**Background**

We are a start-up that hires out machines to landscapers and plant nurseries. Their pallets of stone, soil and trees stop at the gate, because a forklift sinks in or is too wide. We need an electric tracked carrier with a flat load deck, steered by someone on foot. The first machines must be with customers this season. After that we expect 60 a year.

**Goals**

- Carry 800 kg, on a Euro pallet (1200 × 800 mm) or on four feet within its outline.
- Travel at 2.5 to 4 km/h and turn on the spot.
- Climb a 15° ramp 10 m long, laden, and stand safely on 20°.
- Drive laden on level ground for 3 hours in a shift, and recharge within 12 hours.
- Work from a control box on a 3 m cable, or by radio. Every emergency stop must act without relying on software.
- If the machine dies, it must be possible to tow it away with its load on.

**Constraints**

- At most 1.1 m wide and 1.7 m long, with the deck no higher than 600 mm.
- At least 80 mm of ground clearance between the tracks.
- At most 600 kg empty, for our trailers.
- 24 V supply, 3 kW of drive power, IP54.
- It runs on the rubber track our dealers stock: 180 mm wide, 60 mm pitch, 45 links, with steel cores and two rows of guide horns.
- A 50 mm tow ball to ISO 1103, whose mounting stands a 7 kN pull.
- Straps hold the load along both long sides, each pulled to 2 kN.
- Wet soil, fertiliser and hosing down are normal. Loads scrape the deck.
- Cost to build: under EUR 14,000.
- The maker is a small sheet-metal and welding shop with machine tools. There is no money for moulds or dies, and two people assemble each machine.

The designer's answer:

**What the machine must bear**

I budget 475 kg empty. A piece-by-piece estimate comes nearer 540 kg, so I size for that: 1,340 kg laden, or 13.1 kN. I take rolling drag as 8% of weight, about 1.05 kN, to be tested.

**1. The deck goes over the tracks**

A pallet between the tracks needs 800 + 2 × 180 = 1,160 mm before any clearance, and the limit is 1,100. So the deck lies on top, 1500 × 1000. The tracks stand 760 apart between centres, with a steel hull 552 wide between them.

**2. Motors lie lengthwise, batteries low**

Each track has its own 1,500 W motor, so the machine steers by speed difference. A motor with its brake is 220 long. Two set crosswise leave 104 of the hull's 544 inside width for both reducers. Right-angle gearboxes turn the motors lengthwise instead.

Four 12 V, 165 Ah lead batteries lie across the hull floor behind them. Lithium would save mass, but the 600 kg limit can be met without it and the cost aim favours lead.

The electrics sit on a plate above the gearboxes. That stack puts the lid's top at 471. Runners 50 high leave room for the fan hoods, and the deck's top comes to 544.

**3. Torque at each sprocket**

Twelve teeth at 60 pitch move the track 0.72 m a turn, on a pitch radius of 0.1146 m. At 3000 rpm and 40:1 that is 75 rpm, or 3.2 km/h.

| Case | Working | N m each |
|---|---|---|
| Level | 1.05 kN × 0.1146 / 2 | 60 |
| 15° ramp | (3.4 + 1.05) kN × 0.1146 / 2 | 255 |
| Turn, hard floor | 0.7 × 13.1 kN × 0.11 / 0.76 × 0.1146, plus 60 | 210 |
| Turn, soft ground | the same with a mean arm of 0.18 | 310 |

The drive gives 160 N m rated and 400 for 30 s. The ramp takes about 11 s. The gearbox is rated at 400 N m, 600 peak. The 35 mm shaft in 42CrMo4 keeps 30 mm beside its keyways and sees 16 × 400,000 / (π × 30³) = 75 MPa in torsion.

A self-aligning F205 flange unit carries the shaft's outer end. Oversize holes let it find the shaft before its bolts are tightened, because a welded frame won't hold a bore in line with a gearbox. Even the whole 3.5 kN track pull, with about 2 kN of track tension on top, is below its static rating of about 7.8 kN. The two also bend the shaft by 106 MPa, 168 with the torsion, where it yields above 600.

An 8 N m spring brake on each motor gives 320 N m at the sprocket. One pull handle frees both for towing, as long as it is held. It sits on the front plate, because beside the ball its holder would stand between tow vehicle and machine. Its cables run under the electrics plate, between the gearboxes.

**4. A rocker under each side**

Four fixed rollers would be simpler, but they spread the weight over 720 mm and make every turn a soft-ground turn. I hang the middle two on a rocker, 220 apart, and set the end rollers 4 mm higher. On a hard floor the rocker carries a centred load, and the turn needs 210 N m instead of 310. An off-centre load tips the machine by about 0.6° onto its end rollers. It swings 12° each way over kerbs.

Running straight, each rocker roller takes 13.1 / 4 = 3.3 kN on two 6204 bearings, 1.64 kN each against a static rating of about 6.5. The 20 mm rocker pin bends by 3.3 kN × 15.5 mm, which is 75 MPa where its 12 mm tapped hole weakens it. In a hard-floor turn, side forces raise the bearing's load to 4.8 kN and the pin's stress to 124 MPa.

All ten rollers are the same turned piece, so one drawing and one spare serve every place. The idler slides in slots, with 35 mm to slacken and 15 to take up stretch.

**5. Track frames that unbolt from outside**

Two 6 mm S355 plates and their webs make each frame. Five M12 bolts hold it to blind bosses in the hull wall, so these bolts let no water in. The load stands 76 mm outside the joint: 6.55 kN × 76 / 127 = 3.9 kN, shared by the three lower bolts.

**6. A thin deck on many tubes**

A 6 mm plate would add 35 kg over a 3 mm one. I use 3 mm stainless 304 on nine cross tubes, with clear bays of 130 at most. It stays bare, since paint would be scraped off.

A 200 kg foot midway between the runners bends a tube by 1.96 kN × 494 / 4 = 242 N m. Four of the nine are doubled from below, which gives 86 MPa. A single tube alone would reach 230 MPa, above the steel's 210. With 50 mm of the welded plate working with it, that falls to 173.

The runners bear on the lid's edges and, through steel strips, on the hull walls. Four M10 screws hold the deck.

**7. Hitch**

The ball stands on a 12 mm plate, which is welded to a 40 × 60 × 3 box beam across the hull's rear. At 7 kN the plate bends by 7 kN × 66 mm on 3,120 mm³, 148 MPa. The beam reaches 138 MPa if only the hull's side walls hold it. Both are S355.

**8. Stops, power and cooling**

Stop buttons on the front, rear and wired box open two relays by wire. For radio driving, a bridging plug replaces the box's plug and leads both channels through the receiver's stop relays. The two relays feed the contactor, both brakes and both controllers' enables. A tilt switch stops the drives if the box falls over.

Each battery string has a 175 A fuse, followed by the isolator, a 250 A main fuse and the contactor. Battery cables are 50 mm², motor leads 16 mm². Cables run along the hull walls in clips. The board's plugs are keyed; those that are alike, such as left and right, share a pin-out and are marked. There are no hoses.

Two filter fans cool the hull. I estimate a 21 K rise at rated power, to be tested.

**Making 60 a year without moulds**

- Hull, frames, rockers: laser-cut plate, bent where needed, MIG welded and powder coated. The tub's top flanges are bent before its walls.
- Deck: sawn stainless tube and laser-cut plate, TIG welded and passivated. Mitres close the outer corners.
- Rollers, idlers, axles, hubs, shafts: turned. The bosses' threads and the rocker pins' bores are finished after welding.
- Sprockets: laser-cut from 20 mm wear plate, then drilled and bored.
- Control box: printed in nylon and painted, since a mould would never pay.
- Logic board: our own, etched and assembled.
- Bought: tracks, motors, gearboxes, brakes, batteries, controllers, switches, radio, bearings, seals.

**Assembly**

1. Fit the front fittings and tow ball to the coated hull.
2. Lower in each gear motor and bolt it to the wall. Add shaft and sprocket.
3. Build wheels and rocker into each track frame, then bolt it on from outside.
4. Slide on the flange unit and bolt it where it lies.
5. Lever the track on with the idler forward, then tension it.
6. Hook the brake cables to their levers, then fit the electrics plate, batteries, rear fittings and harness.
7. Close the lid and bolt on the deck. Test every stop.

With its flange unit and track off, a track frame comes away without opening the hull. Batteries and fuses need the deck off. It weighs about 72 kg, so that is a hoist job.

**Check against the brief**

- Payload 800 kg: to be tested. Feet on undoubled tubes, or outside the runners, where no tube is doubled, rely on the plate, so those are the cases to load first.
- Pallet: met, it lies within the deck.
- Width, length, deck height: met at 1000, 1500 and 544 mm.
- Ground clearance: met, 94 mm under the end plates and drain valve.
- Mass: met by estimate, 475 to 540 kg. To be weighed.
- Speed: met, 3.2 km/h.
- Turning: met for short turns, but above rated torque. Long spells of turning will heat the motors, so the controllers must cut back by their thermistors.
- 15° ramp: met on torque. Tall loads are to be tested for tipping.
- Standing on 20°: met by the brakes, which hold 5.6 kN where the slope asks 4.5. Grip and tall loads are to be tested. It tips if the centre of mass is over 345 / tan 20° = 950 mm up, so a load height must be set.
- 3 hours: to be tested. About 1.4 kW for 3 h uses 4.2 of 7.9 kWh.
- Recharge: about 6 h at 30 A plus the slow finish. To be tested.
- Controls: both are drawn, but not yet met: the box lacks a drive button and the handset a guard (see below). Stops: met for those on wires; the handset's relies on the bought radio set and is to be tested. Its signal passes through software, so this misses the brief. The set is therefore specified with a stop certified to ISO 13849-1 PL d, which costs more. Would the buyer accept certified software there?
- Towing when dead: to be tested, and with it the pull that the handle needs and whether the brakes' springs take it back when it is let go, since its cables turn through about 280° and rub in every bend. If it stays out, the brakes stay off, and the handle needs a return spring. Someone must hold the handle out all the way, walking behind on a 3 m cord that clips on for towing. If the tow parts on a 15° slope, the machine gains (3.4 - 1.05) kN / 1,340 kg = 1.75 m/s² towards them. In the second they take to let go it rolls 0.9 m, and brakes that grip stop it in another 0.6 m.
- 24 V and 3 kW: met. IP54: to be tested. It covers splashes, so a hose's jet must stay off the vents and switches. Hosing down is normal, so this misses the brief: vents and outside fittings must be jet-proof, IPX5, and the cooling worked out again.
- Tow ball: met at 7 kN by the hitch plate and beam; the hull's rear plate and the welds are to be pull-tested. The ball's centre is only 232 mm up, so road trailers will nose down. The buyer is to be asked whether it must pull any; if so, the ball goes higher.
- Straps: met by the rail, even with two side by side in mid-span, but not yet by the frame. With posts only at the corners and the middle, the clear span would be 705 mm and the pair would put 284 MPa in the rail, above the steel's 210. That would bend it for good and slacken the load, so each half has another post, at its outer doubled cross tube. The clear span is 410 mm at most and the pair's stress 165 MPa. Outside the runners the frame tubes that hold its posts are single: one strap on one tube gives 2 kN × 208 mm, or 297 MPa even with the plate. So before release every tube that holds a post, the end and middle ones too, must be doubled out to the side tubes, or the rail be shown to spread the pull. Then they are to be tested, the corners and the posts at the doubled tubes first.
- Cost: not costed, to be done before release. Lead batteries, one roller for ten places and processes without moulds or dies serve it.
- Track: met, 180 wide, 60 pitch, 45 links, two rows of horns.
- Wet soil, fertiliser: not shown. Chlorides pit 304, so the buyer must say what is carried; the deck may need 316.
- This season, two assemblers: not shown. Lead times and hours are to be worked out.

Two further risks: the bolted deck stiffens the hull against twist, so never drive laden with a deck screw missing. The box's sticks stand 65 mm up, and a knock on one could drive the machine into someone. So a hoop 75 mm high is printed with the cover, round its edge, and a 100 mm gap in it leaves the stop button open to the palm. A thin branch can still reach in, so the box must get a button that is held down to drive. Whether gloved hands fit inside the hoop is to be tried. The radio handset's sticks are open to the same knock and have no guard yet, so the set must be bought with one.

**Not yet safe to hose, to strap or to drive**

The jet-proofing, the box's drive button, the doubled tubes at the strap posts and a guard for the handset's sticks aren't in the model that follows. The first two hold up its release, and so does the third unless the rail is shown to spread the pull. The guard and the buyer's answer on the handset's stop hold up only driving by radio.

design.py (build123d, millimetres) builds the pieces and their assembly, and ends with product, the parts list, where each made piece names the folder of its shop programs. Its other words: bodies: what moves as one, the first standing still; joins: how the copies of a body hold; joints: a tree, each at 0 in the pose drawn; stops: copies that meet at the end of a range; couples: gears, screws, belts and cables; rolls: how it runs on the floor; cables: drawn only; order: each copy with the way it comes from, and how far; show: about six seconds of the product at work; along: threaded on before the wire is fixed; beside: lies by the product; carries: the load of its use; yearly: how many are made in a year; spec: the ratings, loads, sizes and flows of such a product; drives: what moves each axis; tools: tool points with their payload. Part 1 of 3:

FILE: design.py
"""Electric tracked carrier for 800 kg: a stainless deck on a steel hull, two rubber tracks, two 24 V gear motors.

x runs across (+x is the machine's left), y to the rear, z up. The lamps face -y.
"""
import math
from collections import defaultdict
from functools import cache

from build123d import *


# ---- Deck
DECK_L, DECK_W, DECK_TOP, DECK_T, DECK_INSET = 1500, 1000, 544, 3, 8
TUBE, TUBE_H, TUBE_WALL, RAIL_WALL = 30, 20, 2, 3  # the frame is 30 x 20, rails and posts 30 x 30, runners 30 x 50
FRAME_Z = DECK_TOP - DECK_T - TUBE_H
CROSS_Y = (-585, -440, -295, -145, 10, 135, 260, 415, 575)  # clear of the deck's holes, bays of 130 at most, three at the middle posts
RAIL_Z = DECK_TOP - 100
RUNNER_X, RUNNER_H, CAP_T = 262, 50, 2
RUNNER_Z = FRAME_Z - RUNNER_H
DECK_HOLE, DECK_HOLE_X, DECK_HOLE_Y = 22, (-360, -30, 360), (-700, -400, -55, 290, 700)
DECK_TWINS = ((-345, -20), (-330, 325), (10, -22), (10, 322), (-25, -362))
LUG_R, LUG_T, LUG_Z, LUG_GAP = 28, 8, 443, 2  # washers fill the gap, as many as the weldments need

# ---- Hull
HULL_T, HULL_BEND = 4, 5
HULL_X, HULL_Y, HULL_BOTTOM = 276, 611, 100  # outside of the tub
LID_T, GASKET_W, GASKET_T, GASKET_GAP = 2, 10, 6, 4  # rests and bosses stop the lid with the foam squeezed by a third
HULL_TOP = RUNNER_Z - LID_T - GASKET_GAP
WALL_X, FLOOR_Z, END_Y = HULL_X - HULL_T, HULL_BOTTOM + HULL_T, HULL_Y + HULL_T
OPENING_X, LEDGE_W, REST_W, REST_L = 247, 32, 10, 1200
LID_SCREW_X, LID_SCREW_Y, LEDGE_Y = (-200, 0, 200), HULL_Y - 12, HULL_Y - LEDGE_W / 2
LID_BOSS_D, LID_BOSS_L, LID_TAP, LID_PILOT = 14, 20, 12, 15  # blind, so that no screw hole passes the seal
FRONT_W, FRONT_R, END_DROP = 580, 20, 6
REAR_W, REAR_R = 556, 12  # the tracks pass it 12 away
BULKHEAD_Y, BULKHEAD_TOP, BULKHEAD_LEG, BULKHEAD_NOTCH = (-133, 241), 335, 50, 12
DRAIN_Y = -300
BEAM_W, BEAM_H, BEAM_WALL = 40, 60, 3  # leads the tow into the tub's floor and walls
HITCH_Z, HITCH_T, HITCH_W, HITCH_L, BALL_Y = HULL_BOTTOM + BEAM_H, 12, 130, 112, 75
PANEL_HOLE, SMALL_HOLE = 22.3, 12.5  # IEC 60947-5-1 cut-out; M12 glands
SEAL_T, SEAL_GAP = 1.25, 1  # rubber rings under all panel fittings, free and fitted
LAMP_X, LAMP_Z, LAMP_SIZE, LAMP_GAP, LAMP_DEPTH, LAMP_LEAD, LAMP_PIVOT = 225, 247, 90, 32, 45, 28, 54
ISOLATOR_AT, STOP_AT, KEY_AT, PILOT_AT = (-211, 312), (137, 312), (195, 312), (250, 343)
KEY_ON = 200  # degrees at which the isolator's key stands
ISOLATOR_SCREWS, ISOLATOR_FLANGE = [(-33, 0), (33, 0)], (84, 34)
REAR_Z, SOCKET_X, AERIAL_X, GAUGE_X, CHARGE_X, REAR_STOP_X = 415, 200, 95, -95, -140, -200
RELEASE_AT, RELEASE_PULL = (0, 280), 10  # the handle that frees both brakes, in front, away from the tow ball
# One fan blows in over the batteries, one down between the motors; the air leaves past the controllers
FAN_AT, FAN_TERMINAL, FAN_DEPTH = (0, 400), -33, 35
ROOF_FAN_AT, ROOF_FAN_DEPTH, ROOF_TERMINAL, ROOF_VENTS = (0, -185), 40, (40, -24), [(-130, -495), (130, -495)]
VENT_FOOT, HOOD_H = 2, 26
SMALL_VENT = (92, (124, 110), [(u * 54, v * 35) for u in (-1, 1) for v in (-1, 1)])  # cut-out, flange, screws
LARGE_VENT = (125, (160, 150), [(u * 71, v * 45) for u in (-1, 1) for v in (-1, 1)])

# ---- Track and wheels
TRACK_X, TRACK_W, PITCH, LINKS = 380, 180, 60, 45
TRACK_IN, TRACK_BACK, TRACK_OUT = 12, 6, 20  # from the cords to the inner face, the back and the tips of the lugs
HORN_IN, HORN_OUT, HORN_H, WINDOW_L, WINDOW_W = 13, 27, 22, 34, 24
TEETH, SPROCKET_T, TOOTH_H = 12, 20, 18
TOOTH_FOOT, TOOTH_TIP = 27, 12  # the track's steel cores seat on the root circle, with play between the teeth
SPROCKET_R = TEETH * PITCH / (2 * math.pi) - TRACK_IN
DRIVE_Y, DRIVE_Z = -463, 234
ROLLER_R, ROLLER_W, ROLLER_GAP, ROLLER_WAIST = 60, 96, 60, 27
ROLLER_HOLES, ROLLER_HOLE, ROLLER_HOLE_R = 6, 20, 42
ROLLER_Z = ROLLER_R + TRACK_IN + TRACK_OUT
END_ROLLER_Z = ROLLER_Z + 4  # on a hard floor the rocker's rollers carry the load, so that it turns on a short base
MID_Y, BASE, ROCKER_BASE, TOP_Z, PIVOT_Z = 15, 720, 220, 290, 178
FRONT_Y, REAR_Y = MID_Y - BASE / 2, MID_Y + BASE / 2
IDLER_R, IDLER_T, IDLER_W, IDLER_HUB, IDLER_Z = 96, 22, 76, 70, 252
IDLER_HOLES, IDLER_HOLE, IDLER_HOLE_R = 6, 40, 64
SLACKEN, TAKE_UP = 35, 15
B6204, B6205 = (20, 47, 14, 28.6), (25, 52, 15, 33.6)  # ISO 15, sealed on both sides: bore, outside, width, inner ring
SHAFT_FIT, AXLE_FIT, BORE_FIT = 0.01, -0.01, -0.02  # k5 on the drive shaft, g6 on the standing axles, N7 in the wheels
LIP_W, BEARING_IN, SEAT_PLAY = 7, 8, 0.2  # a dirt seal lies ahead of each wheel bearing; the axle spaces the pair, so the seats are deeper
ROLLER_LAND, IDLER_LAND, SHIM_T = 28, 32, 1  # the seals run on the spacers; shims of 0.5 to 1.5 fill the welded forks

# ---- Track frame
PLATE_T, SPAN, ROCKER_SPAN = 6, 140, 123  # the rocker keeps end play in the welded and coated fork, with its pin's bolt drawn tight
INNER_X, OUTER_X = TRACK_X - SPAN / 2 - PLATE_T, TRACK_X + SPAN / 2 + PLATE_T
BEAM_TOP, ARCH_Z, LOBE_R, NOSE_R = 218, 135, 26, 72
SLOTS, SLOT_H = ((-357, 85), (-127, 125), (127, 125), (357, 85)), 26  # from the middle; length
WEB_Y, WEB_H, TAB_H = (-275, 250), 76, 50
GUSSET_Y, GUSSET_H = (BULKHEAD_Y[0] + HULL_T, BULKHEAD_Y[1] - HULL_T), 98  # beside the upper mounts
# The frame's bolts go in from outside, the lower ones through the outer plate's slots, into blind bosses on the hull
UPPER_MOUNTS = [(y + e * 26, 305) for y, e in zip(BULKHEAD_Y, (1, -1))]
LOWER_MOUNTS = [(MID_Y + y, PIVOT_Z) for y in (-335, -127, 170)]
MOUNTS = UPPER_MOUNTS + LOWER_MOUNTS
BOSS_D, BOSS_SPIGOT, BOSS_TAP, BOSS_PILOT = 30, 20, 24, 27
PIN_D, PIN_HEAD, PIN_HEAD_T, ROCKER_TUBE, BUSH_D = 20, 60, 8, 36, 23
ROOF_T, ROOF_Z, SHOULDER, SHOULDER_R, SWING = 6, 212, (15, 45), 10, 12  # at full swing the rocker's shoulders lie flat on the roof
SLIDER_L, SLIDER_W, SLIDER_T, SLIDER_BEND, JACK_UP = 130, 50, 6, 10, 20
INNER_SLIDER_L = 190  # its tab reaches through the plate, to a jack screw that is turned from outside
JACK_LUG_Y, JACK_LUG, JACK_L = 318, (36, 34, 20), 100
IDLER_BOLT_L, IDLER_BORE = 180, 13  # one bolt clamps both sides

GEAR_SIDE, GEAR_W, GEAR_BOLTS, GEAR_SPIGOT, GEAR_IN, GEAR_FACE, RATIO = 160, 130, 115, 85, 72, 91, 40
MOTOR_D, MOTOR_L, MOTOR_FLANGE, MOTOR_PCD, MOTOR_SPIGOT = 120, 170, 130, 145, 110
BRAKE_D, BRAKE_L, BRAKE_PCD, MOTOR_POST, LEAD_X = 110, 50, 92, 22, 36
LEVER_AT, LEVER_ARM, ANCHOR_UP = (66, 8), 36, 100  # the brake's release lever: its pivot above the axis and behind the motor
GEAR_GASKET = 0.5
GEAR_X = WALL_X - GEAR_GASKET
MOTOR_X, MOTOR_Y = GEAR_X - GEAR_IN, DRIVE_Y + GEAR_FACE
SHAFT_D, COLLAR_D, SHAFT_FLOAT = 35, 45, 1.5  # the outer bearing locates the shaft; in the gearbox it slides on its greased key
OUTPUT_X = (GEAR_X - GEAR_W - 3, GEAR_X + 5)
SHAFT_X = OUTPUT_X[0] - SHAFT_FLOAT
HUB_FLANGE, HUB_FLANGE_T, HUB_D, HUB_L, HUB_PCD, HUB_BOLTS = 104, 14, 60, 64, 82, 6
HUB_X = TRACK_X - SPROCKET_T / 2 - HUB_FLANGE_T
HOUSING_SIDE, HOUSING_T, HOUSING_H, HOUSING_BOLTS, HOUSING_HOLE = 95, 14, 27, 70, 12  # flange housing F205
HOUSING_SLIP, SHAFT_HOLE = 13.5, 50  # in the outer plate: the housing finds the shaft within 2.7 before it is bolted
BEARING_X = OUTER_X + 16 - B6205[2] / 2
KEY_W, KEY_H, KEY_SEAT, KEY_L, KEYWAY = 10, 8, 5, 56, 20.8  # DIN 6885 A
KEY_X = (GEAR_X - GEAR_W / 2, HUB_X + HUB_L / 2)
WASHER_T = 6

# ---- Electrics inside the hull
BATTERY = (485, 170, 240)
MAT_T, PAIR_GAP, ROD_X, CLAMP_T = 3, 18, 100, 6
PAIR_Y, ROD_BAR = (53, 423), (2 * ROD_X + 40, 16, 10)
BATTERY_Y = [y + way * (BATTERY[1] + PAIR_GAP) / 2 for y in PAIR_Y for way in (-1, 1)]
BATTERY_TOP = FLOOR_Z + MAT_T + BATTERY[2]
POLE_X, POLE_Y, POLE_H, LINK_T, FUSE_ARM = -205, 45, 8, 3, 35
SHELF_Y, SHELF_L, SHELF_W, SHELF_Z, SHELF_T = -395, 300, 486, 340, 5
SHELF_TOP = SHELF_Z + SHELF_T
ANGLE_W, ANGLE_H, SHELF_SCREW = 52, 30, (231, 112)
UNITS = {  # centres on the heat plate, and screw holes about each centre
    "Motor controller": ([(155, -325), (-155, -325)], [(x, y) for x in (-50, 50) for y in (-67, 67)]),
    "Contactor": ([(0, -395)], [(-34, 0), (34, 0)]),
    "Negative bar": ([(0, -320)], [(-68, 0), (68, 0)]),
    "Main fuse": ([(-135, -455)], [(-62, 0), (62, 0)]),
    "Control fuse": ([(-150, -510)], [(-31, 0), (31, 0)]),
    "Receiver": ([(-40, -510)], [(-45, 0), (45, 0)])}
POST_H = 64
CLIP_X, CLIP_Z, CLIP_Y = WALL_X - 12, 434, {1: (-350, -100, 150, 400), -1: (-350, -100)}
BOARD_AT, BOARD_L, BOARD_W, BOARD_T, BOARD_LIFT = (130, -474), 170, 120, 1.6, 10
BOARD_HOLES = [(x, y) for x in (-80, 0, 80) for y in (-55, 55)]
PLUGS = {  # JST series and pins, and the middle, of each keyed plug on the board; two are alike only where their leads have the same pin-out
    "right lamp": ("XH2", -66, -52), "left lamp": ("XH2", -50, -52), "radio": ("XH8", -24, -52), "front stop": ("XH4", 16, -52), "key": ("XA3", 40, -52), "pilot": ("PH2", 64, -52),
    "supply": ("VH2", -66, 52), "coil": ("XA4", -49, 52), "right brake": ("XA2", -33, 52), "right drive": ("PH4", -17, 52), "left drive": ("PH4", 16, 52), "left brake": ("XA2", 34, 52),
    "roof fan": ("PH3", 62, 52), "box": ("XH12", 62, 36), "rear stop": ("XH4", 73, 16), "gauge": ("PH2", 75, 2), "charger": ("XH3", 75, -14), "fan": ("PH3", 75, -30)}

BOX_L, BOX_W, BOX_H, BOX_R, BOX_T, COVER_H = 220, 140, 110, 8, 3, 14
BOX_SEAM = BOX_H - COVER_H
RIM_W, RIM_H, BOX_SKIRT, BOX_CORNER, BOX_SEAL_T, BOX_SEAL_GAP = 7, 12, 1.5, 18, 3, 2  # the skirt stops the cover with the foam squeezed by a third
BOX_SCREWS, BOX_SINK = [(u * (BOX_L - BOX_CORNER) / 2, v * (BOX_W - BOX_CORNER) / 2) for u in (-1, 1) for v in (-1, 1)], 6
HOOP_H, HOOP_T, HOOP_INSET, HOOP_BAR, HOOP_LEG, HOOP_GAP = 75, 6, 1, 12, 24, 100  # guards the sticks; the gap is for the palm on the stop button
BOX_AT, RADIO_AT, BRIDGE_AT = (0, 1130), (-250, 1140), (-400, 1140)
STICK_X, BOX_STOP_Y, BOX_SWITCH_Y, BOX_GLAND_Z = 70, -25, 35, 50
STRAP_W, STRAP_T, STRAP_LEG, STRAP_Z, STUB_D, STUB_L = 25, 2, 330, 75, 11, 3
STRAP_WASHER = (5.3, 15, 1.2)  # ISO 7093
TILT_AT, TILT_SCREWS, TILT_Z, TILT_FOOT = (-40, 40), (-15, 15), 13, 2
HANDSET, HANDSET_STOP_Y = (170, 75, 36), -10

SIDES = {"left": 1, "right": -1}
UP, DOWN, FORE, AFT = (0, 0, 1), (0, 0, -1), (0, -1, 0), (0, 1, 0)
ON = (Align.CENTER, Align.CENTER, Align.MIN)
UNDER = (Align.CENTER, Align.CENTER, Align.MAX)
CLEAR = {3: 3.4, 4: 4.5, 5: 5.5, 6: 6.6, 8: 9, 10: 11, 12: 13.5, 20: 21}  # ISO 273
THREAD = {3: 0.5, 4: 0.7, 5: 0.8, 6: 1, 8: 1.25, 10: 1.5, 12: 1.75, 20: 2.5}
LOCK = {8: (8.7, 13.5, 2.5), 10: (10.7, 16.6, 2.5), 12: (13, 25.4, 3.4), 20: (21.4, 30.7, 3)}  # DIN 25201 wedge washers: bore, outside, height
PLAIN_T = 2  # ISO 7089 M10
TAP_DEPTH, PILOT_DEPTH = 28, 34  # blind M12 holes in the ends of axles and shafts
EDGE_BREAK = 0.4  # chamfer on the open cut edges of the deck, end and frame plates, which are drawn square; the small plates are tumbled


# ================================================================ Outlines
def polar(centre, r, angle):
    return centre[0] + r * math.cos(angle), centre[1] + r * math.sin(angle)


def square(side):
    return [(u * side / 2, v * side / 2) for u in (-1, 1) for v in (-1, 1)]


def circle_of(pcd, count, start=0):
    return [polar((0, 0), pcd / 2, math.radians(start + 360 * k / count)) for k in range(count)]


def wrap(circles):
    """A band drawn anticlockwise round circles (u, v, r), hollow where r < 0: where it meets each, how far it turns, and the straight after."""
    ways = []
    for a, b in zip(circles, circles[1:] + circles[:1]):
        d = math.dist(a[:2], b[:2])
        ways.append((math.atan2(b[1] - a[1], b[0] - a[0]) - math.acos((a[2] - b[2]) / d), math.sqrt(d * d - (a[2] - b[2]) ** 2)))
    return [(c, ways[k - 1][0], (ways[k][0] - ways[k - 1][0]) % math.tau - math.tau * (c[2] < 0), ways[k][1]) for k, c in enumerate(circles)]


def wrapped(circles):
    band = wrap(circles)
    with BuildSketch() as sketch:
        with BuildLine():
            for (c, start, turn, _), (after, meets, _, _) in zip(band, band[1:] + band[:1]):
                ThreePointArc(*[polar(c, c[2], start + turn * f) for f in (0, 0.5, 1)])
                Line(polar(c, c[2], start + turn), polar(after, after[2], meets))
        make_face()
    return sketch.sketch


def rounded(points):
    """A polygon whose corners (u, v, r) are rounded."""
    with BuildSketch() as sketch:
        Polygon(*[p[:2] for p in points], align=None)
        for p in points:
            if len(p) > 2:
                fillet(sketch.vertices().sort_by_distance((*p[:2], 0))[0], p[2])
    return sketch.sketch


def both_sides(half):
    return half + [(-p[0], *p[1:]) for p in half[::-1]]


def section(points):
    """The half section (r, z) of a turned piece."""
    return Plane.XZ * rounded(points)


def both_ends(half):
    return half + [(r, -z) for r, z in half[::-1]]


def tapped_end(z, way):
    """From the floor of a blind M12 hole out to its chamfered mouth in the face z; way is the side that the face looks to."""
    return [(r, z - way * depth) for r, depth in ((0, PILOT_DEPTH + 1.9), (5.1, PILOT_DEPTH), (5.1, TAP_DEPTH), (6, TAP_DEPTH), (6, 0.5), (6.5, 0))]


def track_wheels(idler_y, grow=0):
    ground = [(FRONT_Y, END_ROLLER_Z), (MID_Y - ROCKER_BASE / 2, ROLLER_Z), (MID_Y + ROCKER_BASE / 2, ROLLER_Z), (REAR_Y, END_ROLLER_Z)]
    wheels = [(DRIVE_Y, DRIVE_Z, SPROCKET_R), *[(*at, ROLLER_R) for at in ground], (idler_y, IDLER_Z, IDLER_R), (MID_Y, TOP_Z, ROLLER_R)]
    return [(y, z, r + grow) for y, z, r in wheels]


def taut_idler():
    """Where the idler stands when the cords of all links are taut."""
    y = REAR_Y + IDLER_R
    for _ in range(12):
        y += (LINKS * PITCH - sum(c[2] * turn + run for c, _, turn, run in wrap(track_wheels(y, TRACK_IN)))) / 2
    return round(y, 1)


IDLER_Y = taut_idler()


def along_track(s):
    """The place on the cords, s from the sprocket's foremost tooth; its x points out of the loop."""
    band = wrap(track_wheels(IDLER_Y, TRACK_IN))
    s = (s + (math.pi - band[0][1]) * band[0][0][2]) % (LINKS * PITCH)
    for c, start, turn, run in band:
        angle = start + min(s / c[2], turn)
        s -= c[2] * turn
        if s <= run + 0.2:
            return Location((*polar(polar(c, c[2], angle), max(s, 0), angle + math.pi / 2), 0), (0, 0, math.degrees(angle)))
        s -= run


# ================================================================ Hull
def make_tub():
    outer = HULL_BEND + HULL_T
    shell = [(HULL_X, HULL_BOTTOM, outer), (HULL_X, HULL_TOP, outer), (OPENING_X, HULL_TOP), (OPENING_X, HULL_TOP - HULL_T),
             (WALL_X, HULL_TOP - HULL_T, HULL_BEND), (WALL_X, FLOOR_Z, HULL_BEND)]
    with BuildPart() as tub:
        extrude(Plane.XZ * rounded(shell + [(-p[0], *p[1:]) for p in shell[::-1]]), HULL_Y, both=True)
        with BuildSketch(Plane.YZ):
            with Locations((DRIVE_Y, DRIVE_Z)):
                Circle(GEAR_SPIGOT / 2 + 0.2)
                with Locations(*square(GEAR_BOLTS)):
                    Circle(CLEAR[10] / 2)
            with Locations(*MOUNTS):
                Circle(BOSS_SPIGOT / 2 + 0.1)
        extrude(amount=HULL_X, both=True, mode=Mode.SUBTRACT)
        with Locations((0, DRAIN_Y, FLOOR_Z)):
            Hole(SMALL_HOLE / 2, HULL_T)
    return tub.part


def vent_holes(size):
    cut, _, screws = size
    with BuildSketch() as holes:
        RectangleRounded(cut, cut, 2)
        with Locations(*screws):
            Circle(CLEAR[5] / 2)
    return holes.sketch


def end_plate(width, corner, holes, vents=()):
    with BuildPart() as plate:
        with BuildSketch():
            add(rounded(both_sides([(width / 2, HULL_BOTTOM - END_DROP, corner), (width / 2, HULL_TOP, 4)])))
            for x, z, d in holes + [(s * RUNNER_X, LUG_Z, CLEAR[10]) for s in (-1, 1)]:
                with Locations((x, z)):
                    Circle(d / 2, mode=Mode.SUBTRACT)
            for at in vents:
                add(Pos(*at) * vent_holes(SMALL_VENT), mode=Mode.SUBTRACT)
        extrude(amount=HULL_T)
    return plate.part


def make_front_plate():
    lamps = [hole for s in (-1, 1) for hole in ((s * LAMP_X, LAMP_Z, CLEAR[8]), (s * LAMP_X, LAMP_Z - LAMP_LEAD, SMALL_HOLE))]
    screws = [(ISOLATOR_AT[0] + u, ISOLATOR_AT[1] + v, CLEAR[5]) for u, v in ISOLATOR_SCREWS]
    return end_plate(FRONT_W, FRONT_R, lamps + screws + [(*at, PANEL_HOLE) for at in (ISOLATOR_AT, STOP_AT, KEY_AT, RELEASE_AT)] + [(*PILOT_AT, SMALL_HOLE)])


def make_rear_plate():
    fittings = [(x, REAR_Z, PANEL_HOLE) for x in (SOCKET_X, GAUGE_X, CHARGE_X, REAR_STOP_X)]
    return end_plate(REAR_W, REAR_R, fittings + [(AERIAL_X, REAR_Z, SMALL_HOLE)], [FAN_AT])


def make_bulkhead():
    inside, height = WALL_X - HULL_T, BULKHEAD_TOP - FLOOR_Z
    with BuildPart() as bulkhead:
        extrude(rounded(both_sides([(WALL_X, 0, HULL_BEND + HULL_T), (WALL_X, BULKHEAD_LEG), (inside, BULKHEAD_LEG), (inside, HULL_T, HULL_BEND)])), height)
        with BuildSketch(Plane.XZ):
            with Locations((WALL_X, 0), (-WALL_X, 0)):
                Rectangle(40, 2 * BULKHEAD_NOTCH)
            with Locations((0, height / 2)), GridLocations(160, 0, 3, 1):
                RectangleRounded(130, 150, 30)
        extrude(amount=BULKHEAD_LEG, both=True, mode=Mode.SUBTRACT)
    return bulkhead.part


def make_lid_ledge():
    with BuildPart() as ledge:
        Box(2 * OPENING_X, LEDGE_W, HULL_T, align=ON)
        with Locations(*[(x, LID_SCREW_Y - LEDGE_Y, HULL_T) for x in LID_SCREW_X]):
            Hole(LID_BOSS_D / 2 + 0.1)
    return ledge.part


def make_lid_boss():
    r = LID_BOSS_D / 2
    with BuildPart() as boss:
        revolve(section([(0, -LID_BOSS_L), (r, -LID_BOSS_L), (r, 0), (3, 0), (3, -LID_TAP), (2.5, -LID_TAP), (2.5, -LID_PILOT), (0, -LID_PILOT - 1.5)]), Axis.Z)
    return boss.part


def make_lid_rest():
    with BuildPart() as rest:
        Box(REST_L, REST_W, GASKET_GAP, align=ON)
    return rest.part


def make_shelf_angle():
    leg = [(0, 0, HULL_BEND + HULL_T), (0, ANGLE_H), (-HULL_T, ANGLE_H), (-HULL_T, HULL_T, HULL_BEND), (-ANGLE_W, HULL_T), (-ANGLE_W, 0)]
    with BuildPart() as angle:
        extrude(Plane.XZ * rounded(leg), SHELF_L / 2 - 22, both=True)
        with Locations(*[(SHELF_SCREW[0] - WALL_X, s * SHELF_SCREW[1], HULL_T) for s in (-1, 1)]):
            Hole(CLEAR[6] / 2)
    return angle.part


def make_rod_bar():
    with BuildPart() as bar:
        Box(*ROD_BAR, align=ON)
        with Locations((-ROD_X, 0, ROD_BAR[2]), (ROD_X, 0, ROD_BAR[2])):
            Hole(8 / 2)
    return bar.part


def make_hitch_plate():
    with BuildPart() as plate:
        extrude(rounded(both_sides([(HITCH_W / 2, 0), (HITCH_W / 2, HITCH_L, 35)])), HITCH_T)
        with Locations((0, BALL_Y, HITCH_T)):
            Hole(CLEAR[20] / 2)
    return plate.part


def make_hitch_beam():
    return box_tube(*TUBES["hitch beam"])


def make_hitch_cap():
    with BuildPart() as cap:
        with BuildSketch():
            RectangleRounded(BEAM_W, BEAM_H, BEAM_WALL + 1)
        extrude(amount=BEAM_WALL)
    return cap.part


LID_HOLES = [(x, s * LID_SCREW_Y) for s in (-1, 1) for x in LID_SCREW_X]


def make_lid():
    with BuildPart() as lid:
        with BuildSketch():
            RectangleRounded(2 * HULL_X, 2 * HULL_Y, 5)
            with Locations(*LID_HOLES):
                Circle(CLEAR[6] / 2, mode=Mode.SUBTRACT)
            for at in [ROOF_FAN_AT, *ROOF_VENTS]:
                add(Pos(*at) * vent_holes(LARGE_VENT), mode=Mode.SUBTRACT)
        extrude(amount=LID_T)
    return lid.part


def make_lid_seal():
    with BuildPart() as seal:
        with BuildSketch():
            Rectangle(2 * (OPENING_X + GASKET_W), 2 * (HULL_Y - LEDGE_W + GASKET_W))
            Rectangle(2 * OPENING_X, 2 * (HULL_Y - LEDGE_W), mode=Mode.SUBTRACT)
        extrude(amount=GASKET_T)
    return seal.part


def vent(size, high, depth):
    """A filter unit: its flange stands on four tapped feet, its body reaches depth into the cut-out."""
    cut, flange, screws = size
    with BuildPart() as part:
        with BuildSketch(Plane.XY.offset(VENT_FOOT)):
            RectangleRounded(*flange, 6)
        extrude(amount=high - VENT_FOOT)
        with BuildSketch(Plane.XY.offset(VENT_FOOT)):
            RectangleRounded(cut - 2, cut - 2, 4)
        extrude(amount=-depth - VENT_FOOT)
        with Locations(*screws):
            Cylinder(9 / 2, VENT_FOOT, align=ON)
            Cylinder(5 / 2, 12, align=ON, mode=Mode.SUBTRACT)
    return part.part


def make_filter_fan():
    with BuildPart() as fan:
        add(vent(SMALL_VENT, 15, FAN_DEPTH))
        with Locations((0, 0, 15)), GridLocations(0, 12, 1, 7):
            Box(84, 8, 7, align=UNDER, mode=Mode.SUBTRACT)  # louvres, with the filter mat behind
        with Locations((-SMALL_VENT[0] / 2, FAN_AT[1] - REAR_Z, -FAN_DEPTH)):
            Box(44, 30, 15, align=ON, mode=Mode.SUBTRACT)
        with Locations((FAN_TERMINAL, FAN_AT[1] - REAR_Z, -FAN_DEPTH)):
            Box(10, 10, 15, align=ON)
    return fan.part


def hooded(depth):
    cut, flange, _ = LARGE_VENT
    with BuildPart() as hood:
        add(vent(LARGE_VENT, HOOD_H, depth))
        with BuildSketch(Plane.XY.offset(13)):
            Rectangle(*flange)
            RectangleRounded(cut, cut - 10, 6, mode=Mode.SUBTRACT)
        extrude(amount=HOOD_H - 15, mode=Mode.SUBTRACT)  # air passes the filter all round under the hood
    return hood.part


def make_roof_vent():
    return hooded(4)


def make_roof_fan():
    with BuildPart() as fan:
        add(hooded(ROOF_FAN_DEPTH))
        with Locations((ROOF_TERMINAL[0], -LARGE_VENT[0] / 2, ROOF_TERMINAL[1])):
            Box(20, 24, 18, mode=Mode.SUBTRACT)
        with Locations((ROOF_TERMINAL[0], 8 - LARGE_VENT[0] / 2, ROOF_TERMINAL[1])):
            Box(10, 10, 10)  # socket
    return fan.part


def vent_seal(size):
    cut, flange, screws = size
    with BuildPart() as seal:
        with BuildSketch():
            RectangleRounded(*flange, 6)
            Rectangle(cut, cut, mode=Mode.SUBTRACT)
            with Locations(*screws):
                Circle(9.4 / 2, mode=Mode.SUBTRACT)
        extrude(amount=VENT_FOOT + 1)
    return seal.part


def make_vent_seal():
    return vent_seal(SMALL_VENT)


def make_roof_seal():
    return vent_seal(LARGE_VENT)


def make_drain_valve():
    with BuildPart() as valve:
        revolve(section([(3, -12), (6, -12), (6, 0), (9, 0), (9, 5, 2), (0, 5), (0, 2), (3, 2)]), Axis.Z)
        with Locations((0, 0, -12)):
            Box(14, 2, 7, align=ON, mode=Mode.SUBTRACT)  # slotted down to the floor
    return valve.part


def make_cable_clip():
    with BuildPart() as clip:
        Box(25, 40, 4, align=ON)
        with BuildSketch(Plane.YZ), Locations((0, WALL_X - CLIP_X)):
            RectangleRounded(35, 17, 4)
            RectangleRounded(32, 14, 2.5, mode=Mode.SUBTRACT)
        extrude(amount=6, both=True)
    return clip.part


# ================================================================ Deck
def box_tube(length, w, h, wall=TUBE_WALL, mitres=(0, 0)):
    """A tube along x, w across y and h high; length is on its centre line, and a mitre leaves the +y side long."""
    with BuildPart() as tube:
        with BuildSketch(Plane.YZ):
            RectangleRounded(w, h, wall + 1)
            RectangleRounded(w - 2 * wall, h - 2 * wall, 1, mode=Mode.SUBTRACT)
        extrude(amount=length / 2 + w, both=True)
        for end, mitre in zip((-1, 1), mitres):
            split(bisect_by=Plane((end * length / 2, 0, 0), z_dir=(-end, math.tan(math.radians(mitre)), 0)))
    return tube.part


TUBES = {  # length on the centre line, width, height, wall, mitres
    "side": (DECK_L - TUBE, TUBE, TUBE_H, TUBE_WALL, (45, 45)),
    "end": (DECK_W - TUBE, TUBE, TUBE_H, TUBE_WALL, (45, 45)),
    "cross": (DECK_W - 2 * TUBE, TUBE, TUBE_H, TUBE_WALL, (0, 0)),
    "tie": (2 * RUNNER_X - TUBE, TUBE, TUBE_H, TUBE_WALL, (0, 0)),
    "hitch beam": (2 * (HULL_X - BEAM_WALL), BEAM_W, BEAM_H, BEAM_WALL, (0, 0)),
    "runner": (DECK_L - 2 * CAP_T, TUBE, RUNNER_H, TUBE_WALL, (0, 0)),
    "rail": (DECK_L - TUBE, TUBE, TUBE, RAIL_WALL, (45, 45)),
    "corner post": (FRAME_Z - RAIL_Z - TUBE / 2, TUBE, TUBE, RAIL_WALL, (45, 0)),
    "middle post": (FRAME_Z - RAIL_Z - TUBE, TUBE, TUBE, RAIL_WALL, (0, 0))}


def make_side_tube():
    return box_tube(*TUBES["side"])


def make_end_tube():
    return box_tube(*TUBES["end"])


def make_cross_tube():
    return box_tube(*TUBES["cross"])


def make_tie_tube():  # doubles every second cross tube between the runners
    return box_tube(*TUBES["tie"])


def make_runner():
    return box_tube(*TUBES["runner"])


def make_rail():
    return box_tube(*TUBES["rail"])


def make_corner_post():
    return box_tube(*TUBES["corner post"])


def make_middle_post():
    return box_tube(*TUBES["middle post"])


def make_runner_cap():
    with BuildPart() as cap:
        with BuildSketch():
            RectangleRounded(TUBE, RUNNER_H, TUBE_WALL + 1)
        extrude(amount=CAP_T)
    return cap.part


def make_deck_lug():
    with BuildPart() as lug:
        with BuildSketch():
            Circle(LUG_R)
            Rectangle(2 * LUG_R, RUNNER_Z - LUG_Z, align=(Align.CENTER, Align.MIN))
            Circle(CLEAR[10] / 2, mode=Mode.SUBTRACT)
        extrude(amount=LUG_T)
    return lug.part


def make_deck_plate():
    with BuildPart() as plate:
        with BuildSketch():
            RectangleRounded(DECK_W - 2 * DECK_INSET, DECK_L - 2 * DECK_INSET, 5)
            with Locations(*[(x, y) for x in DECK_HOLE_X for y in DECK_HOLE_Y], *DECK_TWINS):
                Circle(DECK_HOLE / 2, mode=Mode.SUBTRACT)
        extrude(amount=DECK_T)
    return plate.part


# ================================================================ Track frame
def underside():
    """The lower edge of both frame plates, from the front roller over the rocker to the idler's guide."""
    return [(FRONT_Y, END_ROLLER_Z, LOBE_R), (MID_Y - 200, ARCH_Z - 60, -60), (MID_Y + 200, ARCH_Z - 60, -60), (REAR_Y, END_ROLLER_Z, LOBE_R), (IDLER_Y + TAKE_UP, IDLER_Z, 28)]


def frame_plate(outline, holes, slots, corner=10):
    with BuildPart() as plate:
        with BuildSketch():
            add(wrapped(outline))
            axles = [(y, z, CLEAR[12]) for y, z in ((FRONT_Y, END_ROLLER_Z), (REAR_Y, END_ROLLER_Z), (MID_Y, TOP_Z))]
            for y, z, d in holes + axles + [(MID_Y, PIVOT_Z, PIN_D)]:
                with Locations((y, z)):
                    Circle(d / 2, mode=Mode.SUBTRACT)
            with Locations((IDLER_Y + (TAKE_UP - SLACKEN + (CLEAR[12] - 12) / 2) / 2, IDLER_Z)):
                SlotOverall(SLACKEN + TAKE_UP + (CLEAR[12] + 12) / 2, CLEAR[12], mode=Mode.SUBTRACT)
            with Locations(*[(y, PIVOT_Z) for y in WEB_Y]):
                Rectangle(PLATE_T + 0.4, TAB_H + 0.4, mode=Mode.SUBTRACT)
            for y, z, length, height in slots:
                with Locations((y, z)):
                    RectangleRounded(length, height, corner, mode=Mode.SUBTRACT)
        extrude(amount=PLATE_T)
    return plate.part


def make_outer_plate():
    top = [(JACK_LUG_Y - 8, IDLER_Z + 13, 15), (240, BEAM_TOP + 30, -30), (MID_Y + 65, BEAM_TOP + 20, -20), (MID_Y, TOP_Z, 34),
           (MID_Y - 65, BEAM_TOP + 20, -20), (-310, BEAM_TOP + 60, -60), (DRIVE_Y, DRIVE_Z, NOSE_R)]
    holes = [(DRIVE_Y, DRIVE_Z, SHAFT_HOLE)] + [(DRIVE_Y + u, DRIVE_Z + v, HOUSING_SLIP) for u, v in square(HOUSING_BOLTS)]
    return frame_plate(underside() + top, holes, [(MID_Y + y, PIVOT_Z, length, SLOT_H) for y, length in SLOTS])


def make_inner_plate():
    top = [(*UPPER_MOUNTS[1], 24), (*UPPER_MOUNTS[0], 24), (*LOWER_MOUNTS[0], 24)]
    bend = SLIDER_T + SLIDER_BEND
    tab = (IDLER_Y - INNER_SLIDER_L + (bend + TAKE_UP - SLACKEN) / 2, IDLER_Z, SLACKEN + TAKE_UP + bend + 8, SLIDER_W + 2)
    windows = [(120, 268, 110, 66), (MID_Y + 85, PIVOT_Z, 90, SLOT_H), (MID_Y + 357, PIVOT_Z, 85, SLOT_H), tab]
    return frame_plate(underside() + top, [(*at, CLEAR[12]) for at in MOUNTS], windows, 4)


def make_frame_web():
    with BuildPart() as web:
        with BuildSketch():
            Rectangle(SPAN, WEB_H)
            Rectangle(SPAN + 2 * PLATE_T, TAB_H)
        extrude(amount=PLATE_T)
    return web.part


def make_frame_boss():
    r, spigot, length = BOSS_D / 2, BOSS_SPIGOT / 2, INNER_X - HULL_X
    end, hole = length + HULL_T, [(0, BOSS_PILOT + 3), (5.1, BOSS_PILOT), (5.1, BOSS_TAP), (6, BOSS_TAP), (6, 0)]
    with BuildPart() as boss:
        revolve(section(hole + [(r - 0.5, 0), (r, 0.5), (r, length), (spigot, length), (spigot, end - 0.5), (spigot - 0.5, end), (0, end)]), Axis.Z)
    return boss.part


def make_frame_roof():
    with BuildPart() as roof:
        with BuildSketch():
            Rectangle(SPAN, WEB_Y[1] - WEB_Y[0] - PLATE_T)
            with Locations((0, -190), (0, 165)):
                RectangleRounded(90, 100, 20, mode=Mode.SUBTRACT)
        extrude(amount=ROOF_T)
    return roof.part


def make_frame_gusset():
    with BuildPart() as gusset:
        with BuildSketch():
            Polygon((8, 0), (SPAN - 5, 0), (SPAN - 5, 6), (30, GUSSET_H), (0, GUSSET_H), (0, 8), align=None)
            with Locations((JACK_UP, IDLER_Z - ROOF_Z - ROOF_T)):
                Circle(CLEAR[12] / 2, mode=Mode.SUBTRACT)
        extrude(amount=PLATE_T)
    return gusset.part


def make_jack_lug():
    with BuildPart() as lug:
        Box(*JACK_LUG, align=(Align.CENTER, Align.MIN, Align.CENTER))
        with Locations((0, JACK_UP, JACK_LUG[2] / 2)):
            Hole(12 / 2)
    return lug.part


def slider(length, high):
    t = SLIDER_T
    with BuildPart() as part:
        extrude(Plane.XZ * rounded([(-length, 0, SLIDER_BEND + t), (25, 0), (25, t), (t - length, t, SLIDER_BEND), (t - length, high), (-length, high)]), SLIDER_W / 2, both=True)
        fillet(part.edges().filter_by(Axis.Z).group_by(Axis.X)[-1], 10)
        with Locations((0, 0, t)):
            Hole(CLEAR[12] / 2)
    return part.part


def make_tension_slider():
    return slider(SLIDER_L, JACK_LUG[1])


def make_inner_slider():
    return slider(INNER_SLIDER_L, SLIDER_T + PLATE_T + JACK_LUG[1])


def make_rocker_plate():
    drop, swing = ROLLER_Z - PIVOT_Z, math.radians(SWING)
    crest = polar((0, 0), ROOF_Z - PIVOT_Z - SHOULDER_R, math.pi / 2 - swing)
    shoulder = [(*polar(crest, along, -swing), SHOULDER_R) for along in SHOULDER[::-1]]
    with BuildPart() as plate:
        with BuildSketch():
            add(wrapped([(0, -165, -100)] + both_sides([(ROCKER_BASE / 2, drop, 24), *shoulder])))
            Circle(ROCKER_TUBE / 2 + 0.1, mode=Mode.SUBTRACT)
            with Locations((-ROCKER_BASE / 2, drop), (ROCKER_BASE / 2, drop)):
                Circle(CLEAR[12] / 2, mode=Mode.SUBTRACT)
        extrude(amount=PLATE_T)
    return plate.part


def make_rocker_tube():
    end = ROCKER_SPAN / 2 + PLATE_T
    with BuildPart() as tube:
        revolve(section(both_ends([(BUSH_D / 2, end - 0.5), (BUSH_D / 2 + 0.5, end), (ROCKER_TUBE / 2, end)])), Axis.Z)
    return tube.part


def make_rocker_pin():
    r, head, end = (PIN_D - 0.04) / 2, PIN_HEAD / 2, 0.4 - SPAN - 2 * PLATE_T  # short, so that its bolt clamps the plates
    with BuildPart() as pin:
        revolve(section(tapped_end(end, -1) + [(r - 1, end), (r, end + 1), (r, 0), (head, 0), (head, PIN_HEAD_T - 1.5), (head - 1.5, PIN_HEAD_T), (0, PIN_HEAD_T)]), Axis.Z)
    return pin.part


# ================================================================ Wheels
def seat(bearing, end, bore):
    """From a wheel's bore out through the seat of its bearing and seal to the face at end."""
    r, floor = (bearing[1] + BORE_FIT) / 2, end - BEARING_IN - bearing[2] - SEAT_PLAY
    return [(bore / 2, floor), (r, floor), (r, end - 0.8), (r + 0.8, end)]


def make_roller():
    end, gap = ROLLER_W / 2, ROLLER_GAP / 2
    with BuildPart() as roller:
        revolve(section(both_ends(seat(B6204, end, 40) + [(ROLLER_R - 2, end), (ROLLER_R, end - 2), (ROLLER_R, gap), (ROLLER_WAIST, gap)])), Axis.Z)
        with PolarLocations(ROLLER_HOLE_R, ROLLER_HOLES):
            Cylinder(ROLLER_HOLE / 2, ROLLER_W, mode=Mode.SUBTRACT)
    return roller.part


def make_idler():
    end, rim, hub = IDLER_W / 2, IDLER_T / 2, IDLER_HUB / 2
    with BuildPart() as idler:
        revolve(section(both_ends(seat(B6205, end, 45) + [(hub - 1, end), (hub, end - 1), (hub, rim + 3), (hub + 3, rim), (IDLER_R - 2, rim), (IDLER_R, rim - 2)])), Axis.Z)
        with PolarLocations(IDLER_HOLE_R, IDLER_HOLES):
            Cylinder(IDLER_HOLE / 2, IDLER_T, mode=Mode.SUBTRACT)
    return idler.part


def axle(bearing, wheel_width, span, bore=None):
    """Tapped at both ends, or bored through."""
    r, shoulder, end = (bearing[0] + AXLE_FIT) / 2, wheel_width / 2 - BEARING_IN - bearing[2], span / 2 - SHIM_T - 0.2
    mouth = [(bore / 2, end - 0.5), (bore / 2 + 0.5, end)] if bore else tapped_end(end, 1)
    with BuildPart() as part:
        revolve(section(both_ends(mouth + [(r - 1, end), (r, end - 1), (r, shoulder), (bearing[0] / 2 + 2.5, shoulder)])), Axis.Z)
    return part.part


def make_roller_axle():
    return axle(B6204, ROLLER_W, SPAN)


def make_rocker_axle():
    return axle(B6204, ROLLER_W, ROCKER_SPAN)


def make_idler_axle():
    return axle(B6205, IDLER_W, SPAN, IDLER_BORE)


def sleeve(bore, outside, length):
    a, b = bore / 2, outside / 2
    with BuildPart() as part:
        revolve(section([(a, 0), (b, 0), (b, length - 0.5), (b - 0.5, length), (a + 0.5, length), (a, length - 0.5)]), Axis.Z)
    return part.part


def make_roller_spacer():
    return sleeve(B6204[0] + 0.2, ROLLER_LAND, (SPAN - ROLLER_W) / 2 + BEARING_IN - SHIM_T)


def make_rocker_spacer():
    return sleeve(B6204[0] + 0.2, ROLLER_LAND, (ROCKER_SPAN - ROLLER_W) / 2 + BEARING_IN - SHIM_T)


def make_idler_spacer():
    return sleeve(B6205[0] + 0.2, IDLER_LAND, (SPAN - IDLER_W) / 2 + BEARING_IN - SHIM_T)


def lip_seal(land, bearing):
    """DIN 3760 AS: it sits in the bearing's seat, and its lip runs on the spacer."""
    a, b = land / 2, bearing[1] / 2
    return turned([(b - 2, 0), (b, 0), (b, LIP_W), (a + 1, LIP_W), (a + 1, 3), (a - 0.2, 1.5), (a + 1, 0.5), (a + 3, 0.5), (a + 3, LIP_W - 2), (b - 2, LIP_W - 2)])


def make_end_washer():
    return sleeve(13, 32, WASHER_T)


def make_clamp_washer():
    return sleeve(13, 48, WASHER_T)


def make_track():
    """Endless rubber track with steel cords, and a forged core with two guide horns at each pitch."""
    with BuildPart() as link:
        with BuildSketch(Plane.XY):
            Polygon((TRACK_BACK - 3, -15), (TRACK_OUT, -8), (TRACK_OUT, 8), (TRACK_BACK - 3, 15), align=None)
        extrude(amount=TRACK_W / 2, both=True)
        with BuildSketch(Plane.XZ):
            Polygon((TRACK_OUT, -20), (TRACK_OUT, 20), (TRACK_BACK + 3, 14), (TRACK_BACK + 3, -14), align=None)
        extrude(amount=PITCH / 2, both=True, mode=Mode.SUBTRACT)
        for s in (-1, 1):
            for depth, long, wide in ((TRACK_IN - 3, 26, HORN_OUT - HORN_IN), (TRACK_IN + HORN_H, 16, 7)):
                with BuildSketch(Plane.YZ.offset(-depth)), Locations((0, s * (HORN_IN + HORN_OUT) / 2)):
                    Rectangle(long, wide)
            loft()
    with BuildPart() as track:
        with BuildSketch():
            add(wrapped(track_wheels(IDLER_Y, TRACK_IN + TRACK_BACK)))
            add(wrapped(track_wheels(IDLER_Y)), mode=Mode.SUBTRACT)
        extrude(amount=TRACK_W / 2, both=True)
        with Locations(*[along_track(k * PITCH) for k in range(LINKS)]):
            Box(50, WINDOW_L, WINDOW_W, mode=Mode.SUBTRACT)
        with Locations(*[along_track((k + 0.5) * PITCH) for k in range(LINKS)]):
            add(link.part)
    return track.part


# ================================================================ Drive
def make_sprocket():
    tip = SPROCKET_R + TOOTH_H
    with BuildPart() as sprocket:
        with BuildSketch():
            Circle(SPROCKET_R)
            tooth = rounded([(SPROCKET_R - 4, -TOOTH_FOOT / 2), (tip, -TOOTH_TIP / 2, 5), (tip, TOOTH_TIP / 2, 5), (SPROCKET_R - 4, TOOTH_FOOT / 2)])
            with PolarLocations(0, TEETH):
                add(tooth)
            with PolarLocations(75, HUB_BOLTS, 30):
                Circle(14, mode=Mode.SUBTRACT)
            Circle(HUB_D / 2, mode=Mode.SUBTRACT)
            with Locations(*circle_of(HUB_PCD, HUB_BOLTS)):
                Circle(CLEAR[10] / 2, mode=Mode.SUBTRACT)
        extrude(amount=SPROCKET_T)
    return sprocket.part


def make_sprocket_hub():
    a, b, c = SHAFT_D / 2, (HUB_D - 0.04) / 2, HUB_FLANGE / 2
    with BuildPart() as hub:
        revolve(section([(a + 1, 0), (c - 1, 0), (c, 1), (c, HUB_FLANGE_T), (b, HUB_FLANGE_T), (b, HUB_L - 1), (b - 1, HUB_L), (a, HUB_L), (a, 1)]), Axis.Z)
        Box(KEYWAY, KEY_W, HUB_L, align=(Align.MIN, Align.CENTER, Align.MIN), mode=Mode.SUBTRACT)
        with Locations(*circle_of(HUB_PCD, HUB_BOLTS)):
            Cylinder(10 / 2, HUB_FLANGE_T, align=ON, mode=Mode.SUBTRACT)
    return hub.part


def make_drive_shaft():
    """z is the distance from the machine's middle."""
    r, collar, neck = (SHAFT_D - 0.05) / 2, COLLAR_D / 2, (B6205[0] + SHAFT_FIT) / 2
    start, back, step, end = SHAFT_X, OUTPUT_X[1] + SHAFT_FLOAT, HUB_X + HUB_L - 1, BEARING_X + B6205[2] - 0.5
    with BuildPart() as shaft:
        revolve(section(tapped_end(start, -1) + [(r - 1, start), (r, start + 1), (r, back), (collar, back), (collar, HUB_X), (r, HUB_X), (r, step - 1), (r - 1, step),
                                                 (neck, step), (neck, end - 1), (neck - 1, end)] + tapped_end(end, 1)[::-1]), Axis.Z)
        with BuildSketch(Plane.YZ.offset(SHAFT_D / 2 - KEY_SEAT)), Locations(*[(0, x) for x in KEY_X]):
            SlotOverall(KEY_L, KEY_W, rotation=90)
        extrude(amount=KEY_H, mode=Mode.SUBTRACT)
    return shaft.part


def make_hub_spacer():
    a, length = B6205[0] / 2 + 0.1, BEARING_X - HUB_X - HUB_L
    with BuildPart() as spacer:
        revolve(section([(a, 0), (23, 0), (23, 8), (16, 15), (16, length), (a + 0.5, length), (a, length - 0.5)]), Axis.Z)
    return spacer.part


def make_bearing_housing():
    """With the insert's outer ring, whose spherical seat lets it tilt."""
    at, bore = BEARING_X - OUTER_X, B6205[3] / 2 + 0.3
    with BuildPart() as housing:
        with BuildSketch():
            RectangleRounded(HOUSING_SIDE, HOUSING_SIDE, (HOUSING_SIDE - HOUSING_BOLTS) / 2)
            with Locations(*square(HOUSING_BOLTS)):
                Circle(HOUSING_HOLE / 2, mode=Mode.SUBTRACT)
        extrude(amount=HOUSING_T)
        revolve(section([(0, 0), (35, 0), (33, HOUSING_H, 4), (0, HOUSING_H)]), Axis.Z)
        with Locations((0, 32, HOUSING_H - 7)):
            Cylinder(3, 12, rotation=(-90, 0, 0), align=ON)  # grease nipple
        revolve(section([(0, 0), (24, 0), (24, at), (bore, at), (bore, at + B6205[2]), (24, at + B6205[2]), (24, HOUSING_H), (0, HOUSING_H)]), Axis.Z, mode=Mode.SUBTRACT)
    return housing.part


def make_key():
    with BuildPart() as key:
        with BuildSketch(Plane.YZ.offset(SHAFT_D / 2 - KEY_SEAT)):
            SlotOverall(KEY_L, KEY_W, rotation=90)
        extrude(amount=KEY_H)
    return key.part


MOTOR_HOLES = circle_of(MOTOR_PCD, 4, 45)
BRAKE_HOLES = circle_of(BRAKE_PCD, 3, 30 + 180)
GEAR_INPUT = Plane((GEAR_FACE, 0, -GEAR_IN), x_dir=(0, 1, 0), z_dir=(1, 0, 0))

def make_gearbox_case():
    with BuildPart() as case:
        with BuildSketch():
            RectangleRounded(GEAR_SIDE, GEAR_SIDE, 16)
        extrude(amount=-GEAR_W)
        Cylinder(GEAR_SPIGOT / 2, HULL_T, align=ON)
        with BuildSketch(GEAR_INPUT):
            RectangleRounded(MOTOR_FLANGE, MOTOR_FLANGE, 10)
        extrude(amount=-22)
        with BuildSketch(Plane.XZ), Locations((0, -GEAR_W + 25)):
            RegularPolygon(10, 6)  # breather above, drain plug below
        extrude(amount=GEAR_SIDE / 2 + 10, both=True)
        with Locations((0, 0, -GEAR_W / 2)):
            Cylinder(68, GEAR_W - 24, mode=Mode.SUBTRACT)
            Cylinder(25.1, 2 * GEAR_W, mode=Mode.SUBTRACT)
        with Locations(*square(GEAR_BOLTS)):
            Cylinder(10 / 2, 20, align=UNDER, mode=Mode.SUBTRACT)
        with Locations(GEAR_INPUT):
            Cylinder(MOTOR_SPIGOT / 2 + 0.03, 4, align=UNDER, mode=Mode.SUBTRACT)
            Cylinder(17.6, 40, align=UNDER, mode=Mode.SUBTRACT)
            with Locations((0, 0, -14)):
                Cylinder(23.1, 8.2, mode=Mode.SUBTRACT)
            with Locations(*MOTOR_HOLES):
                Cylinder(8 / 2, 18, align=UNDER, mode=Mode.SUBTRACT)
    return case.part


def make_flange_gasket():
    with BuildPart() as gasket:
        with BuildSketch():
            RectangleRounded(GEAR_SIDE, GEAR_SIDE, 16)
            Circle(GEAR_SPIGOT / 2 + 0.2, mode=Mode.SUBTRACT)
            with Locations(*square(GEAR_BOLTS)):
                Circle(CLEAR[10] / 2, mode=Mode.SUBTRACT)
        extrude(amount=GEAR_GASKET)
    return gasket.part


def make_gearbox_output():
    a, (z0, z1), face = SHAFT_D / 2, [x - GEAR_X for x in OUTPUT_X], 18.5 - GEAR_IN
    low, high = 12.05 - GEAR_W, -12.05  # its shoulders, at the gearbox's own bearings
    with BuildPart() as output:
        revolve(section([(a, z0), (25, z0), (25, low), (29, low), (29, face), (56, face), (64, face + 8), (64, face + 24), (29, face + 24), (29, high), (25, high),
                         (25, z1), (a, z1)]), Axis.Z)
        with Locations((0, 0, z0)):
            Box(KEYWAY, KEY_W, z1 - z0, align=(Align.MIN, Align.CENTER, Align.MIN), mode=Mode.SUBTRACT)
    return output.part


def make_gearbox_input():
    with BuildPart() as pinion:
        revolve(section([(11, 5), (17.5, 5), (17.5, 10), (23, 10), (23, 18), (17.5, 18), (17.5, 56), (12, 63), (0, 63), (0, 47), (11, 47)]), Axis.Z)
        with Locations((0, 11, 26)):
            Box(6, 5.6, 42, mode=Mode.SUBTRACT)
    return pinion.part


MOTOR_POSTS = (MOTOR_L - 16, MOTOR_D / 2 + 24)  # behind the flange, above the axis


def make_motor_stator():
    with BuildPart() as motor:
        with BuildSketch():
            RectangleRounded(MOTOR_FLANGE, MOTOR_FLANGE, 10)
            with Locations(*MOTOR_HOLES):
                Circle(CLEAR[8] / 2, mode=Mode.SUBTRACT)
        extrude(amount=-12)
        Cylinder(MOTOR_SPIGOT / 2, 3.5, align=ON)
        Cylinder(MOTOR_D / 2, MOTOR_L, align=UNDER)
        with Locations((0, MOTOR_D / 2 - 4, -MOTOR_POSTS[0])):
            Box(58, 32, 28)
        with BuildSketch(Plane.XZ.offset(-MOTOR_POSTS[1])), Locations((0, -MOTOR_POSTS[0])), GridLocations(MOTOR_POST, 0, 3, 1):
            Circle(6)
        extrude(amount=14)
        with Locations((-LEAD_X, MOTOR_D / 2 - 10, -MOTOR_POSTS[0])):
            Box(12, 24, 16)  # Hall sensor and thermistor socket
        with Locations((0, 0, -MOTOR_L / 2)):
            Cylinder(33, MOTOR_L - 50, mode=Mode.SUBTRACT)
            Cylinder(12.55, 2 * MOTOR_L, mode=Mode.SUBTRACT)
        with Locations((0, 0, -MOTOR_L)), Locations(*BRAKE_HOLES):
            Cylinder(6 / 2, 14, align=ON, mode=Mode.SUBTRACT)
    return motor.part


def make_motor_rotor():
    tail = -MOTOR_L - 22
    with BuildPart() as rotor:
        revolve(section([(0, tail), (7.5, tail), (7.5, -MOTOR_L), (12.5, -MOTOR_L), (12.5, 25.5 - MOTOR_L), (32.5, 25.5 - MOTOR_L), (32.5, -25.5), (12.5, -25.5),
                         (12.5, 4), (11, 4), (11, 45), (0, 45)]), Axis.Z)
        with Locations((0, 10.5, 25)):
            Box(6, 6, 32)
        with Locations((0, 7, tail + 10)):
            Box(5, 5, 16)
    return rotor.part


def make_brake_body():
    with BuildPart() as brake:
        Cylinder(BRAKE_D / 2, BRAKE_L, align=UNDER)
        with Locations((LEAD_X, 38, -BRAKE_L / 2)):
            Box(12, 24, 14)
        up, back = LEVER_AT
        with Locations((0, up - 5, -back)):
            Box(16, 22, 12)  # the release lever's fork
        with Locations((0, up, -back)):
            Box(7.4, 16, 14, mode=Mode.SUBTRACT)
            Cylinder(3.1, 16, rotation=(0, 90, 0), mode=Mode.SUBTRACT)
        with Locations((0, up - 9, -back - LEVER_ARM / 2)):
            Box(8, 10, 6)  # and its rest
        anchor = [(-16, 52), (-8, 52), (-8, ANCHOR_UP), (8, ANCHOR_UP), (8, ANCHOR_UP + 8), (-16, ANCHOR_UP + 8)]
        extrude(Plane.XY.offset(-back - LEVER_ARM) * rounded(anchor), 6, both=True)  # holds the release cable's sheath
        with Locations((0, ANCHOR_UP, -back - LEVER_ARM)):
            Cylinder(2.7, 20, rotation=(90, 0, 0), mode=Mode.SUBTRACT)
        with Locations((0, 0, -4)):
            Cylinder(38, 12, align=UNDER, mode=Mode.SUBTRACT)
        Cylinder(15, 26, align=UNDER, mode=Mode.SUBTRACT)
        with Locations(*BRAKE_HOLES):
            Cylinder(CLEAR[6] / 2, BRAKE_L, align=UNDER, mode=Mode.SUBTRACT)
    return brake.part


def make_brake_lever():
    up, back = LEVER_AT
    with BuildPart() as lever:
        with BuildSketch(Plane.YZ), Locations((up, -back - LEVER_ARM / 2)):
            SlotCenterToCenter(LEVER_ARM, 8, rotation=90)
        extrude(amount=3.5, both=True)
        with Locations((0, up, -back)):
            Cylinder(3, 16, rotation=(0, 90, 0))
    return lever.part


def make_brake_disc():
    with BuildPart() as disc:
        revolve(section([(7.5, -22), (14, -22), (14, -15.8), (37, -15.8), (37, -4.2), (14, -4.2), (14, 0), (7.5, 0)]), Axis.Z)
        with Locations((0, 7.3, -11)):
            Box(5, 5, 22, mode=Mode.SUBTRACT)
    return disc.part


# ================================================================ Batteries and electrics
def make_battery():
    with BuildPart() as battery:
        with BuildSketch():
            RectangleRounded(*BATTERY[:2], 8)
        extrude(amount=BATTERY[2])
        with Locations(*[(POLE_X, s * POLE_Y, BATTERY[2] + POLE_H) for s in (-1, 1)]):
            Cylinder(11, POLE_H, align=UNDER)
            Hole(8 / 2, 16)
        with Locations((-155, 0, BATTERY[2]), (155, 0, BATTERY[2])):
            Box(40, 100, 30, align=UNDER, mode=Mode.SUBTRACT)
            Box(12, 100, 8, align=UNDER)  # lifting handles
    return battery.part


def make_battery_mat():
    with BuildPart() as mat:
        with BuildSketch():
            RectangleRounded(BATTERY[0], 2 * BATTERY[1] + PAIR_GAP - 12, 8)
            RectangleRounded(ROD_BAR[0] + 16, ROD_BAR[1] + 14, 5, mode=Mode.SUBTRACT)
        extrude(amount=MAT_T)
    return mat.part


def strap(length, width, pitch, t):
    with BuildPart() as part:
        with BuildSketch():
            RectangleRounded(length, width, 8)
            with GridLocations(pitch, 0, 2, 1):
                Circle(CLEAR[8] / 2, mode=Mode.SUBTRACT)
        extrude(amount=t)
    return part.part


def make_battery_clamp():
    return strap(2 * ROD_X + 60, 60, 2 * ROD_X, CLAMP_T)


def make_battery_link():
    pitch = BATTERY[1] + PAIR_GAP - 2 * POLE_Y
    return strap(pitch + 28, 25, pitch, LINK_T)


def make_pole_lug():
    with BuildPart() as lug:
        with BuildSketch():
            with Locations((6, 0)):
                SlotOverall(34, 20)
            Circle(4.2, mode=Mode.SUBTRACT)
        extrude(amount=LINK_T)
        with Locations((29, 0, 7)):
            Cylinder(7.5, 22, rotation=(0, 90, 0))
    return lug.part


def terminal_fuse(ways):
    with BuildPart() as fuse:
        with BuildSketch():
            with PolarLocations(18, ways, 0, -90 * ways):
                RectangleRounded(60, 22, 4)
            Circle(4.2, mode=Mode.SUBTRACT)
        extrude(amount=LINK_T)
        with PolarLocations(FUSE_ARM, ways, 0, -90 * ways):
            Box(22, 20, 18, align=ON)
            Cylinder(6, 34, align=ON)
    return fuse.part


def make_string_fuse():
    return terminal_fuse(1)
